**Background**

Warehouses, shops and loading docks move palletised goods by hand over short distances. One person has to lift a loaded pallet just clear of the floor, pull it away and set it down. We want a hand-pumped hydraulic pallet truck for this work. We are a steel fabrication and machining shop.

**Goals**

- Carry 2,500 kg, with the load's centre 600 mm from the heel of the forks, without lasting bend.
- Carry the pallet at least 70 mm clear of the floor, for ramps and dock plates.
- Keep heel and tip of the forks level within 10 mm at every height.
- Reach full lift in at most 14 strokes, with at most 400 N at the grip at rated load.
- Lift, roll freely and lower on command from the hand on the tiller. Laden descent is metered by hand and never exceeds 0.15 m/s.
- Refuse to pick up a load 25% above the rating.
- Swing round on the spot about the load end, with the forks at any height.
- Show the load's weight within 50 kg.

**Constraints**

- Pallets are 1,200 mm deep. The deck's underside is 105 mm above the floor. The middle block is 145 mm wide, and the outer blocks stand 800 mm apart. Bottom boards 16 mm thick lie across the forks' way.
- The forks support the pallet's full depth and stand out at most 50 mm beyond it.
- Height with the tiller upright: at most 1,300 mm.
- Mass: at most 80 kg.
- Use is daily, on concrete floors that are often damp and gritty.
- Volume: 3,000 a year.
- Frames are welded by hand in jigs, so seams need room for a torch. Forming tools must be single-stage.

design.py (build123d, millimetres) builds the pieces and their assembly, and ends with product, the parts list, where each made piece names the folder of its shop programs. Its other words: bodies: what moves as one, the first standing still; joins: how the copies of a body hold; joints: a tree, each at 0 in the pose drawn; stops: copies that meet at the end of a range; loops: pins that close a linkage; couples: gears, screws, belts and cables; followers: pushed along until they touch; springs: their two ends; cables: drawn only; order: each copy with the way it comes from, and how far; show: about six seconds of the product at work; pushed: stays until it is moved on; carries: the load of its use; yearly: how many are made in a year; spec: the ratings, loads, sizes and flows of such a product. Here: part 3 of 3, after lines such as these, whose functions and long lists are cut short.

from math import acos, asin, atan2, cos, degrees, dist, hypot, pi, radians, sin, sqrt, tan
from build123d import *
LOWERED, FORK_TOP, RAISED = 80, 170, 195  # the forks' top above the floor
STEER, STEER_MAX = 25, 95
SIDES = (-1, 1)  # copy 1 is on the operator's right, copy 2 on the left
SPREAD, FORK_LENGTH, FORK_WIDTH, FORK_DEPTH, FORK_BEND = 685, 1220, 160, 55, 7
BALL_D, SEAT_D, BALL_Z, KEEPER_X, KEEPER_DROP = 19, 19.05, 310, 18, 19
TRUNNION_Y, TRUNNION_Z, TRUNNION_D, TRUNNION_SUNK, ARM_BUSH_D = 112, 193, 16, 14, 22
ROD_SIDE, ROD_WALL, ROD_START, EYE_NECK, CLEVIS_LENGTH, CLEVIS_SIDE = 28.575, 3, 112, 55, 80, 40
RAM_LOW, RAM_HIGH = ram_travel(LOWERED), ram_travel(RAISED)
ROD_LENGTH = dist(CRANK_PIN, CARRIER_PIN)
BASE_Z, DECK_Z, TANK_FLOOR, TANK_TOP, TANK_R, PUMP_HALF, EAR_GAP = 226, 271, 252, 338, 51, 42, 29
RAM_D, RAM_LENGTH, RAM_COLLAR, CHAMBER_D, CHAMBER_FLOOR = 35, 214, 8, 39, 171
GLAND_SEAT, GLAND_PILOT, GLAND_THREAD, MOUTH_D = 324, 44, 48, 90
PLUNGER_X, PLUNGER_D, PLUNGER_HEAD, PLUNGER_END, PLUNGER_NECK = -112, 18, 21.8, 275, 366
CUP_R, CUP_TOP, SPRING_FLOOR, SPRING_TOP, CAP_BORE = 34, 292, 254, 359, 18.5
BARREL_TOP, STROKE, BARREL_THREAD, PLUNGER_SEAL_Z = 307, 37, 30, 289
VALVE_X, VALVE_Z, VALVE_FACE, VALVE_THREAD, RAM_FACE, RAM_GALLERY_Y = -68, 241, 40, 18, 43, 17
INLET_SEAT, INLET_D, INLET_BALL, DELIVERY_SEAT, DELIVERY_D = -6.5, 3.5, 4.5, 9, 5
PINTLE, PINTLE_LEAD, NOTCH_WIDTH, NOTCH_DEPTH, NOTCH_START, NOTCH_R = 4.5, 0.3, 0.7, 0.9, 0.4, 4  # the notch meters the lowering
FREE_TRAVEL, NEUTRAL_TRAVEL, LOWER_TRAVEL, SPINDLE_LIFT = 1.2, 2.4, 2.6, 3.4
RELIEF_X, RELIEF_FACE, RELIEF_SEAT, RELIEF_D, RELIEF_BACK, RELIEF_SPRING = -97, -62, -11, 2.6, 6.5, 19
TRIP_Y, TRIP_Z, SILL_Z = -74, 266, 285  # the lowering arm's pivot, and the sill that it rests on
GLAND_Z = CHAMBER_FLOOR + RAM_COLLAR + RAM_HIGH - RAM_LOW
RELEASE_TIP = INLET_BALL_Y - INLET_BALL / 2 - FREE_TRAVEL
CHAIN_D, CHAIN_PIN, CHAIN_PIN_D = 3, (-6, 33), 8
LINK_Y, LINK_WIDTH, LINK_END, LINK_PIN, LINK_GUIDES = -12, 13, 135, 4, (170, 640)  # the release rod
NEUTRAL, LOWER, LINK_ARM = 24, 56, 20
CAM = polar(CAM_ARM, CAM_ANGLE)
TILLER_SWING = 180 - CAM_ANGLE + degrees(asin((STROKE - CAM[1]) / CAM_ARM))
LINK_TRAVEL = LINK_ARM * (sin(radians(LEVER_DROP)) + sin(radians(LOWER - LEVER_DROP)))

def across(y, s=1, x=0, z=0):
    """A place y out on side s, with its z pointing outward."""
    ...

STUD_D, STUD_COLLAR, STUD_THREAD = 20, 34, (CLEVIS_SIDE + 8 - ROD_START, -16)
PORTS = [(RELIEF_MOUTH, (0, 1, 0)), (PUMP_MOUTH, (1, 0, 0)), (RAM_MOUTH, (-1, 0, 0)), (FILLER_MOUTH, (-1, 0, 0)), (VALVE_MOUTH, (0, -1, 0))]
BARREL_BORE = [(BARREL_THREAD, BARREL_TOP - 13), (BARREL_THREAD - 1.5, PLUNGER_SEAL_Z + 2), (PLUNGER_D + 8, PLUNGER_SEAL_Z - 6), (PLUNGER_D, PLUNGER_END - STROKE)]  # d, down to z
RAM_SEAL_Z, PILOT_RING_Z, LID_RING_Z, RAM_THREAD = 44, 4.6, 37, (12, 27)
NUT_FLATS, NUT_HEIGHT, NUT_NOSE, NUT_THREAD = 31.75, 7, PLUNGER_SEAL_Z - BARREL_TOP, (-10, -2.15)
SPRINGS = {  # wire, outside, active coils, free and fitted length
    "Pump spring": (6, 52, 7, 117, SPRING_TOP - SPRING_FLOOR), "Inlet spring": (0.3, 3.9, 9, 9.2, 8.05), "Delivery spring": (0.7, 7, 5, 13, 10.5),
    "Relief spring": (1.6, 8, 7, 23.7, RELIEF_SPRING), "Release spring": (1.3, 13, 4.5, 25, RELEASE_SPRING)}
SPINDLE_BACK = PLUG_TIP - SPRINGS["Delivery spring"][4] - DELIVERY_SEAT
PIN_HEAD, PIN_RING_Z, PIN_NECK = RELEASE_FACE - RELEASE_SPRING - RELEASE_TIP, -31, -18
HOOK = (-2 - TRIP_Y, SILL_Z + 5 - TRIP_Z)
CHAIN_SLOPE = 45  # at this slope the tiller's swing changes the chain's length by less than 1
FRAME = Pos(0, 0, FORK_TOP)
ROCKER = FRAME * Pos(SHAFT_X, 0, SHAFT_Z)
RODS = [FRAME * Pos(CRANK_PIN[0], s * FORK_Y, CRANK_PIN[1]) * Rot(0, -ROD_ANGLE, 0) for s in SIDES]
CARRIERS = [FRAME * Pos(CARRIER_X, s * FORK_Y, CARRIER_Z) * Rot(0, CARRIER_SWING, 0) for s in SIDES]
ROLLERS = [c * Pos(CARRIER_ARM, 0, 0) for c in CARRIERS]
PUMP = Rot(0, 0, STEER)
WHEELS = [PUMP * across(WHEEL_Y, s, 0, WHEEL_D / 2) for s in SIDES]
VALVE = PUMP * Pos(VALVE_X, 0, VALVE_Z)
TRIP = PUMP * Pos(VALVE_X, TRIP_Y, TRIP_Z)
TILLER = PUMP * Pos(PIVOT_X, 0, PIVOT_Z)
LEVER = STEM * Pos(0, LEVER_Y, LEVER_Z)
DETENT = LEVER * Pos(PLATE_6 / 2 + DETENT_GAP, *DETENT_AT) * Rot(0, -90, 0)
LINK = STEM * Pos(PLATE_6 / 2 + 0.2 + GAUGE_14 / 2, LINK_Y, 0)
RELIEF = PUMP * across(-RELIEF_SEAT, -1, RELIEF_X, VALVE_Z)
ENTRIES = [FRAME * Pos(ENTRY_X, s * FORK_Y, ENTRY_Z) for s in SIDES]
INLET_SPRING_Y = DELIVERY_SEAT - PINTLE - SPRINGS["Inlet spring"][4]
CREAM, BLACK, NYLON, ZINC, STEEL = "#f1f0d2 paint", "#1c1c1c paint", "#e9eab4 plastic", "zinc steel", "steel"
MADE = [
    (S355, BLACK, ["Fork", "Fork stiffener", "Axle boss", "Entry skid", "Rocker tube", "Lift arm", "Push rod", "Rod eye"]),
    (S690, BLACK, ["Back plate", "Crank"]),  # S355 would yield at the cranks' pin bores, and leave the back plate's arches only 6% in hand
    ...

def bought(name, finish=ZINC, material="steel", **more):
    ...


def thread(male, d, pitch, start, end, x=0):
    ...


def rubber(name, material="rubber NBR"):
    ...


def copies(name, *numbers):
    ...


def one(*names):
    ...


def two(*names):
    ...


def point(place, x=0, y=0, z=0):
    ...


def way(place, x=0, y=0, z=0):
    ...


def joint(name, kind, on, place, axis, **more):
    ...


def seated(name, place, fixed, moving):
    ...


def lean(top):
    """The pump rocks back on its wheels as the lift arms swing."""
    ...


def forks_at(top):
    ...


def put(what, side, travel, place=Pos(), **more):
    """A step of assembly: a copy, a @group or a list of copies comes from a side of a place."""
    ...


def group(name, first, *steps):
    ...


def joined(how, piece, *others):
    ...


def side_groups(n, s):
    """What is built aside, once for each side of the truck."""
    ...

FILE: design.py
def side_steps(n, s):
    return [put(f"@rod {n}", BELOW, 200), put(f"Clevis pin-{n}", (0, s, 0), 47), *[put(f"Pin circlip-{2 * n - 1 + k}", (0, t, 0), 8) for k, t in enumerate(SIDES)],
            put(f"Carrier axle-{n}", (0, s, 0), 170), put(f"Carrier pin-{n}", BELOW, 40), put(f"Entry roller-{n}", BELOW, 70), put(f"Entry pin-{n}", (0, s, 0), 35)]


def plug_steps(n, plug):
    out = -Vector(PORTS[n - 1][1])
    return [put([f"Plug seal ring-{n}", f"Plug seal lip-{n}"], out, 15, PUMP), put(plug, out, 20, PUMP)]


X, Y, Z, REAR, RIGHT, BELOW = (1, 0, 0), (0, 1, 0), (0, 0, 1), (-1, 0, 0), (0, -1, 0), (0, 0, -1)
NUMBERED = ((1, -1), (2, 1))

RATING, WORKING_BAR, RELIEF_BAR = 24500, 268, 313
RELEASE_TRAVEL, TRIP_SWING = FREE_TRAVEL + NEUTRAL_TRAVEL + LOWER_TRAVEL, 13.6
HANDS, HEELS = ((1, "right"), (2, "left")), one("Right heel", "Left heel")
TRUNNIONS = Pos(0, 0, TRUNNION_Z)
COMPOSITE = "wrapped composite bush %d x %d x %d, steel-backed PTFE"
WHEEL_BEARING = bought("ball bearing 6204-2RS, 20 x 47 x 14, sealed and greased for life", STEEL)
THRUST_BEARING = bought("thrust ball bearing 51111, 55 x 78 x 16", STEEL)
BALL_PLUNGER = "ball plunger M8 x 18, socket, steel, 15 to 30 N, with locking patch"
BONDED_SEAL = "bonded seal M12, 12.7 x 18 x 1.5, nitrile, 400 bar"
VALVE_SEAL = "bonded seal M18, 18.7 x 26 x 1.5, nitrile, 400 bar"
PLUG_THREAD = thread(True, 12, 1.5, -2.25, -12)
THREADS = {"Lowering arm": {"threads": [{"male": False, "d": 6, "pitch": 1, "from": [0, -6, VALVE_Z - TRIP_Z], "to": [0, 6, VALVE_Z - TRIP_Z]}]},
           "Ram gland": {"threads": thread(True, GLAND_THREAD, 1.5, *RAM_THREAD)}, "Plunger gland": {"threads": thread(True, BARREL_THREAD, 1.5, *NUT_THREAD)},
           "Pump body": {"threads": thread(False, GLAND_THREAD, 1.5, GLAND_Z + 12, GLAND_SEAT) + thread(False, BARREL_THREAD, 1.5, BARREL_BORE[0][1], BARREL_TOP, PLUNGER_X)}}

product = {
    "name": "Manual hydraulic pallet truck, 2,500 kg",
    "yearly": 3000,
    "pieces": {
        **{name: {"folder": name.lower().replace(" ", "_"), "material": material, "finish": finish, **THREADS.get(name, {})} for material, finish, names in MADE for name in names},
        "Load indicator": bought("strain-type load indicator for pallet trucks, 2500 kg, with its own cells", "#2f4f4c plastic", "ABS", grams=450),
        "Indicator screw": {"bought": "ISO4762 M5x30"},
        "Neutral screw": {"bought": "ISO4026 M6x20"},
        "Relief screw": bought("set screw ISO 4026 M10 x 10, with locking patch", threads=thread(True, 10, 1.5, 0, -10)),
        "Neutral lock nut": {"bought": "ISO4035 M6"},
        "Rod lock nut": {"bought": "ISO4035 M20"},
        "Detent weld nut": bought("hexagon weld nut DIN 929 M8", BLACK, threads=thread(False, 8, 1.25, 0, 6.5)),
        "Detent body": bought(BALL_PLUNGER, threads=thread(True, 8, 1.25, 0, -18)),
        "Detent ball": bought(BALL_PLUNGER, STEEL),
        "Grease nipple": bought("grease nipple M6, DIN 71412 A, straight", threads=thread(True, 6, 1, 0, -5.5)),
        "Trunnion screw": bought("shoulder screw 16 x 30, M12, ISO 7379, 12.9, zinc flake ISO 10683, with locking patch", "zinc flake steel", threads=thread(True, 12, 1.75, -4, -18)),
        "Clevis": bought("clevis DIN 71752 G 20 x 40, M20", threads=thread(False, STUD_D, 2.5, CLEVIS_SIDE, CLEVIS_LENGTH)),
        "Screw plug": bought("screw plug DIN908 M12x1.5, steel, hexagon socket 6", threads=PLUG_THREAD),
        "Breather plug": bought("breather plug M12x1.5, steel, hexagon socket 6", threads=PLUG_THREAD),
        "Plug seal ring": bought(BONDED_SEAL),
        "Plug seal lip": rubber(BONDED_SEAL),
        "Valve plug": bought("screw plug DIN908 M18x1.5, steel, hexagon socket 8", threads=thread(True, VALVE_THREAD, 1.5, -2.25, -12)),
        "Valve seal ring": bought(VALVE_SEAL),
        "Valve seal lip": rubber(VALVE_SEAL),
        **{name: bought("shaft circlip DIN 471 20 x 1.2, groove 19 x 1.3", "blackened steel", "spring steel", flexible=True) for name in ("Pin circlip", "Axle circlip")},
        "Shaft circlip": bought("shaft circlip DIN 471 25 x 1.2, groove 23.9 x 1.3", "blackened steel", "spring steel", flexible=True),
        "Stem circlip": bought("shaft circlip DIN 471 55 x 2, groove 52 x 2.15", "blackened steel", "spring steel", flexible=True),
        **{name: bought(f"slotted spring pin ISO 8752 {size}, heavy duty", "blackened steel", "spring steel") for name, size in (
            ("Guide pin", "4 x 32"), ("Pivot pin", "5 x 28"), ("Carrier pin", "5 x 32"), ("Lever pin", "6 x 32"), ("Axle pin", "6 x 32"), ("Ram keeper pin", "6 x 60"), ("Entry pin", "10 x 32"))},
        "Release rod pin": bought("grooved pin 4 x 10, round head, steel, ISO 8746"),
        "Chain pin": bought("hardened dowel pin 8 m6 x 55, steel, ISO 8734", STEEL),
        "Steering wheel": bought("moulded nylon pallet-truck steering wheel 180 x 50, seats for two bearings 6204 and a cap, 700 kg", NYLON, "PA6"),
        "Load roller": bought("cast nylon pallet-truck load roller 74 x 93, seats for two bearings 6204, 1000 kg", NYLON, "PA6"),
        "Entry roller": bought("nylon pallet-truck entry roller 50 x 20, plain bore 10.5", NYLON, "PA6"),
        "Roller shim": bought("shim ring 20 x 28 x 2, steel, DIN 988", STEEL),
        "Roller bush": bought(COMPOSITE % (12, 14, 15), STEEL),
        "Pivot bush": bought(COMPOSITE % (20, 23, 15), STEEL),
        **{name: bought(COMPOSITE % (20, 23, 20), STEEL) for name in ("Crank bush", "Eye bush", "Carrier bush")},
        "Shaft bush": bought("flanged composite bush 25 x 28 x 21.5, flange 35", STEEL),
        "Stem bush": bought(COMPOSITE % (55, 60, 20), STEEL),
        "Arm bush": bought("flanged bronze bush 16 x 22 x 16, flange 28 x 3", "bronze", "phosphor bronze"),
        "Bearing inner ring": WHEEL_BEARING,
        "Bearing outer ring": WHEEL_BEARING,
        "Thrust housing washer": THRUST_BEARING,
        "Thrust balls": THRUST_BEARING,
        "Thrust shaft washer": THRUST_BEARING,
        "Ram ball": {"bought": "BALL 19"},
        "Inlet ball": {"bought": "BALL 4.5"},
        "Ram seal": rubber("U-cup rod seal 35 x 45 x 7, 400 bar", "TPU"),
        "Plunger seal": rubber("U-cup rod seal 18 x 26 x 5, 400 bar", "TPU"),
        "Ram wiper": rubber("press-in rod wiper 35 x 45 x 5, polyurethane, steel-cased", "TPU"),
        "Plunger wiper": rubber("press-in rod wiper 18 x 26 x 4, polyurethane, steel-cased", "TPU"),
        "Gland O ring": rubber("ORING 39.5x2.5"),
        "Tank O ring": rubber("ORING 84.5x3"),
        "Nose O ring": rubber("ORING 10.5x1.5"),
        "Collar O ring": rubber("ORING 12.5x1.5"),
        "Release O ring": rubber("ORING 4.5x2")},
    "bodies": {
        "bush": ["Arm bush-1"],
        "plate": one("Thrust plate", "Stem bush", "Thrust housing washer") + two("Trunnion screw") + ["Arm bush-2", "Grease nipple-4"],
        "ball cage": one("Thrust balls"),
        "pump": one("Pump body", "Thrust shaft washer", "Stem circlip", "Steering axle", "Axle pin", "Ram gland", "Ram seal", "Ram wiper", "Gland O ring", "Tank O ring", "Plunger gland", "Plunger seal",
                    "Plunger wiper", "Valve sleeve", "Nose O ring", "Collar O ring", "Valve plug", "Valve seal ring", "Valve seal lip", "Relief seat", "Relief screw", "Breather plug", "Lever pin", "Pivot shaft", "Pivot pin", *SPRINGS)
        + copies("Screw plug", 1, 2, 3) + copies("Plug seal ring", 1, 2, 3, 4) + copies("Plug seal lip", 1, 2, 3, 4) + copies("Bearing inner ring", 5, 6, 7, 8) + copies("Axle circlip", 5, 6),
        "ram": one("Ram"),
        "rocker": one("Rocker tube") + two("Lift arm", "Crank", "Shaft bush", "Crank bush"),
        "frame": one("A frame", "Head", "Rear web", "Front web", "Cross member", "Back plate", "Indicator guard", "Load indicator", "Ram keeper pin", "Ram ball", "Rocker shaft") + ["Grease nipple-3"] + HEELS
        + two("Fork", "Shaft lug", "Indicator screw", "Shaft circlip", "Carrier axle", "Carrier pin", "Entry pin") + [copy for name in ("Fork stiffener", "Axle boss", "Entry skid") for copy in copies(name, 1, 2, 3, 4)],
        **{f"{hand} rod": [f"{name}-{n}" for name in ("Push rod", "Rod eye", "Eye bush", "Rod stud", "Rod lock nut", "Clevis", "Clevis pin")] + copies("Pin circlip", 2 * n - 1, 2 * n) for n, hand in HANDS},
        **{f"{hand} carrier": [f"{name}-{n}" for name in ("Roller carrier", "Grease nipple", "Link pin", "Roller axle")] + copies("Pin circlip", 2 * n + 3, 2 * n + 4)
           + [f"{name}-{k}" for name in ("Carrier bush", "Roller shim", "Bearing inner ring", "Axle circlip") for k in (2 * n - 1, 2 * n)] for n, hand in HANDS},
        **{f"{hand} entry roller": [f"Entry roller-{n}"] for n, hand in HANDS},
        **{f"{hand} roller": [f"Load roller-{n}"] + copies("Bearing outer ring", 2 * n - 1, 2 * n) for n, hand in HANDS},
        **{f"{hand} wheel": [f"Steering wheel-{n}", f"Hub cap-{n}"] + copies("Bearing outer ring", 2 * n + 3, 2 * n + 4) for n, hand in HANDS},
        "tiller": one("Tiller foot", "Tiller stem", "Tiller loop", "Grip", "Roller pin", "Chain pin", "Lever sleeve", "Detent weld nut", "Detent body") + two("Pivot boss", "Pivot bush", "Stem cap", "Guide pin") + ["Lever pin-2"],
        "pump roller": one("Pump roller") + two("Roller bush"),
        "plunger": one("Plunger", "Spring cap"),
        "finger lever": one("Finger lever", "Release rod pin"),
        "release rod": one("Release rod"),
        "detent": one("Detent ball"),
        "lowering arm": one("Lowering arm", "Neutral screw", "Neutral lock nut"),
        "release pin": one("Release pin", "Release O ring"),
        "inlet valve": one("Inlet ball"),
        "delivery valve": one("Valve spindle"),
        "relief valve": one("Relief valve")},
    "joins": [
        *joined("weld", "A frame-1", *one("Head", "Indicator guard", "Rear web", "Front web", "Cross member", "Back plate"), *HEELS, *two("Shaft lug")),
        *joined("weld", "Head-1", *one("Rear web", "Front web")),
        *joined("weld", "Cross member-1", "Back plate-1", *HEELS, *two("Shaft lug")),
        *joined("weld", "Back plate-1", *HEELS, *two("Fork", "Shaft lug"), *copies("Fork stiffener", 1, 2, 3, 4)),
        *joined("weld", "Rocker tube-1", *two("Lift arm", "Crank")),
        *joined("weld", "Tiller foot-1", "Tiller stem-1", *two("Pivot boss")),
        *joined("weld", "Tiller stem-1", "Tiller loop-1", "Lever sleeve-1", "Detent weld nut-1", *two("Stem cap")),
        *joined("weld", "Tiller loop-1", *two("Stem cap")),
        *joined("overmould", "Grip-1", "Tiller loop-1"),
        *joined("press", "Axle pin-1", "Pump body-1", "Steering axle-1"),
        *joined("press", "Pivot pin-1", "Pump body-1", "Pivot shaft-1"),
        *joined("press", "Pump body-1", "Lever pin-1", "Relief seat-1"),
        *joined("press", "Lever pin-2", "Tiller stem-1", "Lever sleeve-1"),
        *joined("press", "Tiller foot-1", "Roller pin-1", "Chain pin-1"),
        *joined("press", "Tiller stem-1", *two("Guide pin")),
        *joined("press", "Finger lever-1", "Release rod pin-1"),
        *joined("press", "Thrust plate-1", "Stem bush-1"),
        *joined("press", "Head-1", "Ram keeper pin-1"),
        *joined("press", "Ram gland-1", "Ram wiper-1"),
        *joined("press", "Plunger gland-1", "Plunger wiper-1"),
        # The U-cups go into their grooves by hand, and grip them only with their outer lips
        *joined("press", "Ram gland-1", "Ram seal-1"),
        *joined("press", "Pump body-1", "Plunger seal-1"),
        *joined("press", "Pump roller-1", *two("Roller bush")),
        *[join for n, s in NUMBERED for join in (
            *joined("weld", f"Fork-{n}", *copies("Fork stiffener", 2 * n - 1, 2 * n), *copies("Entry skid", 2 * n - 1, 2 * n)),
            *[[f"Fork stiffener-{k}", f"Axle boss-{k}", "weld"] for k in (2 * n - 1, 2 * n)],
            *joined("press", f"Entry pin-{n}", *copies("Entry skid", 2 * n - 1, 2 * n)),
            *joined("weld", f"Push rod-{n}", f"Rod eye-{n}", f"Rod stud-{n}"),
            *joined("press", f"Crank-{n}", f"Shaft bush-{n}", f"Crank bush-{n}"),
            *joined("press", f"Rod eye-{n}", f"Eye bush-{n}"),
            *joined("press", f"Roller carrier-{n}", *copies("Carrier bush", 2 * n - 1, 2 * n)),
            *joined("press", f"Pivot boss-{n}", f"Pivot bush-{n}"),
            *joined("press", f"Carrier pin-{n}", f"Carrier axle-{n}", f"Axle boss-{3 * n - 2}"),
            *joined("press", f"Load roller-{n}", *copies("Bearing outer ring", 2 * n - 1, 2 * n)),
            *joined("snap", f"Steering wheel-{n}", f"Hub cap-{n}"),
            *joined("press", f"Steering wheel-{n}", *copies("Bearing outer ring", 2 * n + 3, 2 * n + 4)))]],
    "joints": [
        joint("plate", "hinge", "bush", TRUNNIONS, (0, -1, 0), range=[0, lean(LOWERED)], holds_by="load", after={"pump": -STEER}),
        joint("pump", "hinge", "plate", TRUNNIONS, Z, range=[-STEER_MAX - STEER, STEER_MAX - STEER]),
        joint("ball cage", "hinge", "plate", TRUNNIONS, Z),
        # The ram is held not by its seal's friction, but by the oil that the seal and the valve spindle shut in
        joint("ram", "slide", "pump", TRUNNIONS, Z, range=[RAM_LOW, RAM_HIGH], holds_by=one("Ram seal", "Ram"), after={"pump": -STEER, "plate": lean(LOWERED)}),
        joint("rocker", "hinge", "plate", TRUNNIONS, Y),
        joint("frame", "hinge", "rocker", ROCKER, Y),
        *[joint(f"{hand} rod", "hinge", "rocker", RODS[n - 1], Y) for n, hand in HANDS],
        *[joint(f"{hand} carrier", "hinge", "frame", CARRIERS[n - 1], Y) for n, hand in HANDS],
        *[joint(f"{hand} roller", "hinge", f"{hand} carrier", ROLLERS[n - 1], Y) for n, hand in HANDS],
        *[joint(f"{hand} entry roller", "hinge", "frame", ENTRIES[n - 1], Y) for n, hand in HANDS],
        *[joint(f"{hand} wheel", "hinge", "pump", WHEELS[n - 1], Z) for n, hand in HANDS],
        joint("tiller", "hinge", "pump", TILLER, (0, -1, 0), range=[0, TILLER_SWING]),
        joint("pump roller", "hinge", "tiller", TILLER * across(0, 1, *CAM), Z),
        joint("plunger", "slide", "pump", PUMP * Pos(PLUNGER_X, 0, PLUNGER_END), (0, 0, -1), range=[0, STROKE]),
        joint("finger lever", "hinge", "tiller", LEVER, (-1, 0, 0), range=[0, LOWER], holds_by=["Detent ball-1", "Finger lever-1"]),
        joint("release rod", "slide", "tiller", LINK * Pos(0, 0, LINK_GUIDES[1]), Z, range=[0, LINK_TRAVEL]),
        joint("detent", "slide", "tiller", DETENT, (0, 0, -1), range=[-0.2, 1.3]),
        joint("lowering arm", "hinge", "pump", TRIP, X, range=[0, TRIP_SWING]),
        joint("release pin", "slide", "pump", VALVE, Y, range=[0, RELEASE_TRAVEL]),
        joint("inlet valve", "slide", "pump", VALVE, Y, range=[0, RELEASE_TRAVEL - FREE_TRAVEL]),
        joint("delivery valve", "slide", "pump", VALVE, Y, range=[0, LOWER_TRAVEL]),
        joint("relief valve", "slide", "pump", RELIEF, Z, range=[0, 0.5], holds_by="load")],
    "loops": [{"between": ["ram", "frame"], "type": "ball", "at": point(FRAME, z=BALL_Z)},
              *[{"between": [f"{hand} rod", f"{hand} carrier"], "at": point(RODS[n - 1], ROD_LENGTH), "axis": Y} for n, hand in HANDS]],
    "stops": [{"joint": "pump", "at": s * STEER_MAX - STEER, "between": one("Pump body", "Thrust plate")} for s in SIDES]
    + [{"joint": "ram", "at": RAM_LOW, "between": one("Ram", "Pump body")}, {"joint": "ram", "at": RAM_HIGH, "between": one("Ram", "Ram gland")}]
    + [{"joint": "tiller", "at": 0, "between": one("Tiller foot", "Pump body")}, {"joint": "plunger", "at": STROKE, "between": one("Plunger", "Pump body")}]
    + [{"joint": "finger lever", "at": a, "between": one("Finger lever", "Tiller stem")} for a in (0, LOWER)] + [{"joint": "lowering arm", "at": 0, "between": one("Lowering arm", "Pump body")}],
    "couples": [{"follows": "lowering arm", "drive": "release rod", "ratio": TRIP_SWING / LINK_TRAVEL, "cable": True}],
    "followers": [{"joint": name, "between": one(*pair), "toward": -1} for name, pair in (
        ("plunger", ("Plunger", "Pump roller")), ("detent", ("Detent ball", "Finger lever")), ("release pin", ("Release pin", "Neutral screw")),
        ("inlet valve", ("Inlet ball", "Release pin")), ("delivery valve", ("Valve spindle", "Inlet ball")))]
    + [{"joint": "release rod", "between": one("Release rod", "Release rod pin"), "pushed": True}],
    "springs": [seated("Pump spring", PUMP * Pos(PLUNGER_X, 0, SPRING_FLOOR), "pump", "plunger"),
                seated("Inlet spring", VALVE * across(INLET_SPRING_Y), "inlet valve", "delivery valve"),
                seated("Delivery spring", VALVE * across(DELIVERY_SEAT + SPINDLE_BACK), "delivery valve", "pump"),
                seated("Relief spring", RELIEF * Pos(0, 0, RELIEF_BACK), "relief valve", "pump"),
                seated("Release spring", VALVE * across(RELEASE_TIP + PIN_HEAD), "release pin", "pump")],
    "cables": [{"d": CHAIN_D, "finish": ZINC, "through": [
        ["release rod", point(LINK, z=LINK_END), way(LINK, -1)], ["release rod", point(LINK, -4, 0, LINK_END - 12), way(LINK, z=-1)],
        ["tiller", point(TILLER, CHAIN_PIN[0] - (CHAIN_PIN_D + CHAIN_D) / 2 - 0.1, 0, CHAIN_PIN[1]), way(TILLER, z=-1)],
        ["pump", point(TILLER), way(TILLER * Rot(0, CHAIN_SLOPE, 0), 1)], ["lowering arm", point(TRIP, 0, *HOOK), way(TRIP, z=-1)]]}],
    "order": [
        *[built for n, s in NUMBERED for built in side_groups(n, s)],
        group("frame", "A frame-1", put("Head-1", BELOW, 100), put(one("Rear web", "Front web"), BELOW, 100), put("Indicator guard-1", Z, 20), put(HEELS, BELOW, 70), put("Cross member-1", X, 160),
              put(two("Shaft lug"), X, 160), put("Back plate-1", X, 20), put("@fork 1", X, 20), put("@fork 2", X, 20)),
        # The rocker is welded in a jig; its cranks are then bored in line, and the bushes go in after the coat.
        group("rocker", "Rocker tube-1", *[put(f"{name}-{n}", (0, s, 0), 160) for name in ("Lift arm", "Crank", "Shaft bush", "Crank bush") for n, s in NUMBERED], *[put(f"Arm bush-{n}", (0, -s, 0), 20) for n, s in NUMBERED]),
        group("release", "Release pin-1", put("Release spring-1", Y, 60, PUMP), put("Release O ring-1", Y, 40, PUMP)),
        group("valve", "Valve sleeve-1", put("Collar O ring-1", Y, 30, PUMP), put("Nose O ring-1", RIGHT, 10, PUMP), *[put(name, Y, 45, PUMP) for name in one("Inlet ball", "Inlet spring", "Valve spindle", "Delivery spring")]),
        group("lowering arm", "Lowering arm-1", put("Neutral screw-1", RIGHT, 25, PUMP), put("Neutral lock nut-1", RIGHT, 15, PUMP)),
        group("plunger gland", "Plunger gland-1", put("Plunger wiper-1", Z, 10)),
        group("plunger", "Plunger-1", put("Spring cap-1", BELOW, 100)),
        group("ram", "Ram gland-1", put("Ram seal-1", Z, 25), put("Ram wiper-1", Z, 10), put("Gland O ring-1", BELOW, 15), put("Tank O ring-1", Z, 25), put("Ram-1", BELOW, 200)),
        group("plate", "Thrust plate-1", put("Stem bush-1", Z, 40), put("Grease nipple-4", REAR, 15)),

        # The oil is not drawn. The finished pump is filled at the breather plug, and its relief screw is set on a gauge
        group("pump", "Pump body-1",
              put("@valve", Y, 70, PUMP), put(one("Valve seal ring", "Valve seal lip"), Y, 15, PUMP), put("Valve plug-1", Y, 20, PUMP),
              *[put(name, RIGHT, 70, PUMP) for name in one("Relief seat", "Relief valve", "Relief spring", "Relief screw")],
              *[step for n in (1, 2, 3) for step in plug_steps(n, f"Screw plug-{n}")], *plug_steps(4, "Breather plug-1"),
              put("@release", RIGHT, 60, PUMP), put("@lowering arm", RIGHT, 80, PUMP), put("Lever pin-1", REAR, 45, PUMP),
              *[put(name, Z, 160) for name in ("Plunger seal-1", "@plunger gland", "Pump spring-1", "@plunger")], put("@ram", Z, 160),
              put(one("Thrust shaft washer", "Thrust balls", "Thrust housing washer"), BELOW, 170), put("@plate", BELOW, 180), put("Stem circlip-1", BELOW, 125),
              put("Steering axle-1", Y, 120, PUMP), put("Axle pin-1", X, 60, PUMP),
              *[put(name, Z, 60, WHEELS[n - 1]) for n, s in NUMBERED for name in (f"@wheel {n}", f"Axle circlip-{n + 4}", f"Hub cap-{n}")]),
        group("pump roller", "Pump roller-1", *[put(f"Roller bush-{n}", (0, s, 0), 20, PUMP) for n, s in NUMBERED]),
        # The grip is moulded on the welded and coated tiller, and not pushed on
        group("tiller", "Tiller foot-1", put(two("Pivot boss"), REAR, 70, PUMP), put("Tiller stem-1", Z, 120), put(two("Stem cap"), Z, 10), put("Tiller loop-1", Z, 240), put("Lever sleeve-1", REAR, 20, PUMP), put("Detent weld nut-1", X, 10, PUMP), put("Grip-1", Z, 160),
              put("Finger lever-1", (0, -1, -0.35), 43, PUMP), put("Lever pin-2", REAR, 40, PUMP), put(one("Detent body", "Detent ball"), X, 25, PUMP),
              {"put": one("Release rod"), "path": [[0, 0, -20], way(PUMP, 0, -LINK_Y), [0, 0, -710]]}, put("Release rod pin-1", X, 25, PUMP), put(two("Guide pin"), REAR, 40, PUMP),
              *[put(f"Pivot bush-{n}", (0, s, 0), 20, PUMP) for n, s in NUMBERED], put("@pump roller", REAR, 50, PUMP), put(one("Roller pin", "Chain pin"), Y, 60, PUMP)),
        {"put": ["@frame"]},
        put("@rocker", REAR, 260, turn={"at": point(ROCKER, -4.5, 0, 3.5), "axis": Y, "angle": 113}), put("Rocker shaft-1", RIGHT, 650), *[put(f"Shaft circlip-{n}", (0, s, 0), 8) for n, s in NUMBERED],
        *[step for n, s in NUMBERED for step in side_steps(n, s)],
        # The frame lies on its back. The ball is bedded in grease in the head's seat, and the ram shuts it in.
        put("Ram ball-1", BELOW, 45), put("@pump", BELOW, 330), *[put(f"Trunnion screw-{n}", (0, s, 0), 55) for n, s in NUMBERED], put("Ram keeper pin-1", RIGHT, 70), put("Grease nipple-3", RIGHT, 15),
        put("Load indicator-1", Z, 40), put(two("Indicator screw"), Z, 40),
        put("@tiller", Z, 70), put("Pivot shaft-1", Y, 100, PUMP), put("Pivot pin-1", REAR, 45, PUMP)],
    "show": [{"move": {"tiller": 68, **forks_at(180)}, "seconds": 0.7}, {"move": {"tiller": 0}, "seconds": 0.5},
             {"move": {"tiller": 68, **forks_at(190)}, "seconds": 0.7}, {"move": {"tiller": 0}, "seconds": 0.5},
             {"move": {"tiller": 68, **forks_at(RAISED)}, "seconds": 0.7}, {"move": {"tiller": 0, "pump": -STEER}, "seconds": 0.7},
             {"move": {"finger lever": LOWER}, "seconds": 0.4},
             *[{"move": forks_at(top), "seconds": 0.35, "steady": True} for top in (172, 149, 126, 103, LOWERED)],
             {"move": {"finger lever": NEUTRAL}, "seconds": 0.3}],
    "carries": [{"on": two("Fork"), "newtons": RATING}],
    "spec": {"size": [None, SPREAD, None], "grams": 83300,
             "work": [{"drive": "tiller", "by": "arm", "out": "plunger", "travel": STROKE, "newtons": round(WORKING_BAR / 10 * pi / 4 * PLUNGER_D**2)}],
             "loads": [{"joint": "tiller", "newtons": 400}],
             "flows": [{"of": "hydraulic oil", "bar": RELIEF_BAR, "bore": NOTCH_WIDTH, "in": point(PUMP, z=CHAMBER_FLOOR + 30), "out": point(PUMP, 0, 36, DECK_Z), "open": {"finger lever": LOWER, "inlet valve": NEUTRAL_TRAVEL + LOWER_TRAVEL, "delivery valve": LOWER_TRAVEL}, "shut": {"finger lever": 0}}]},
}
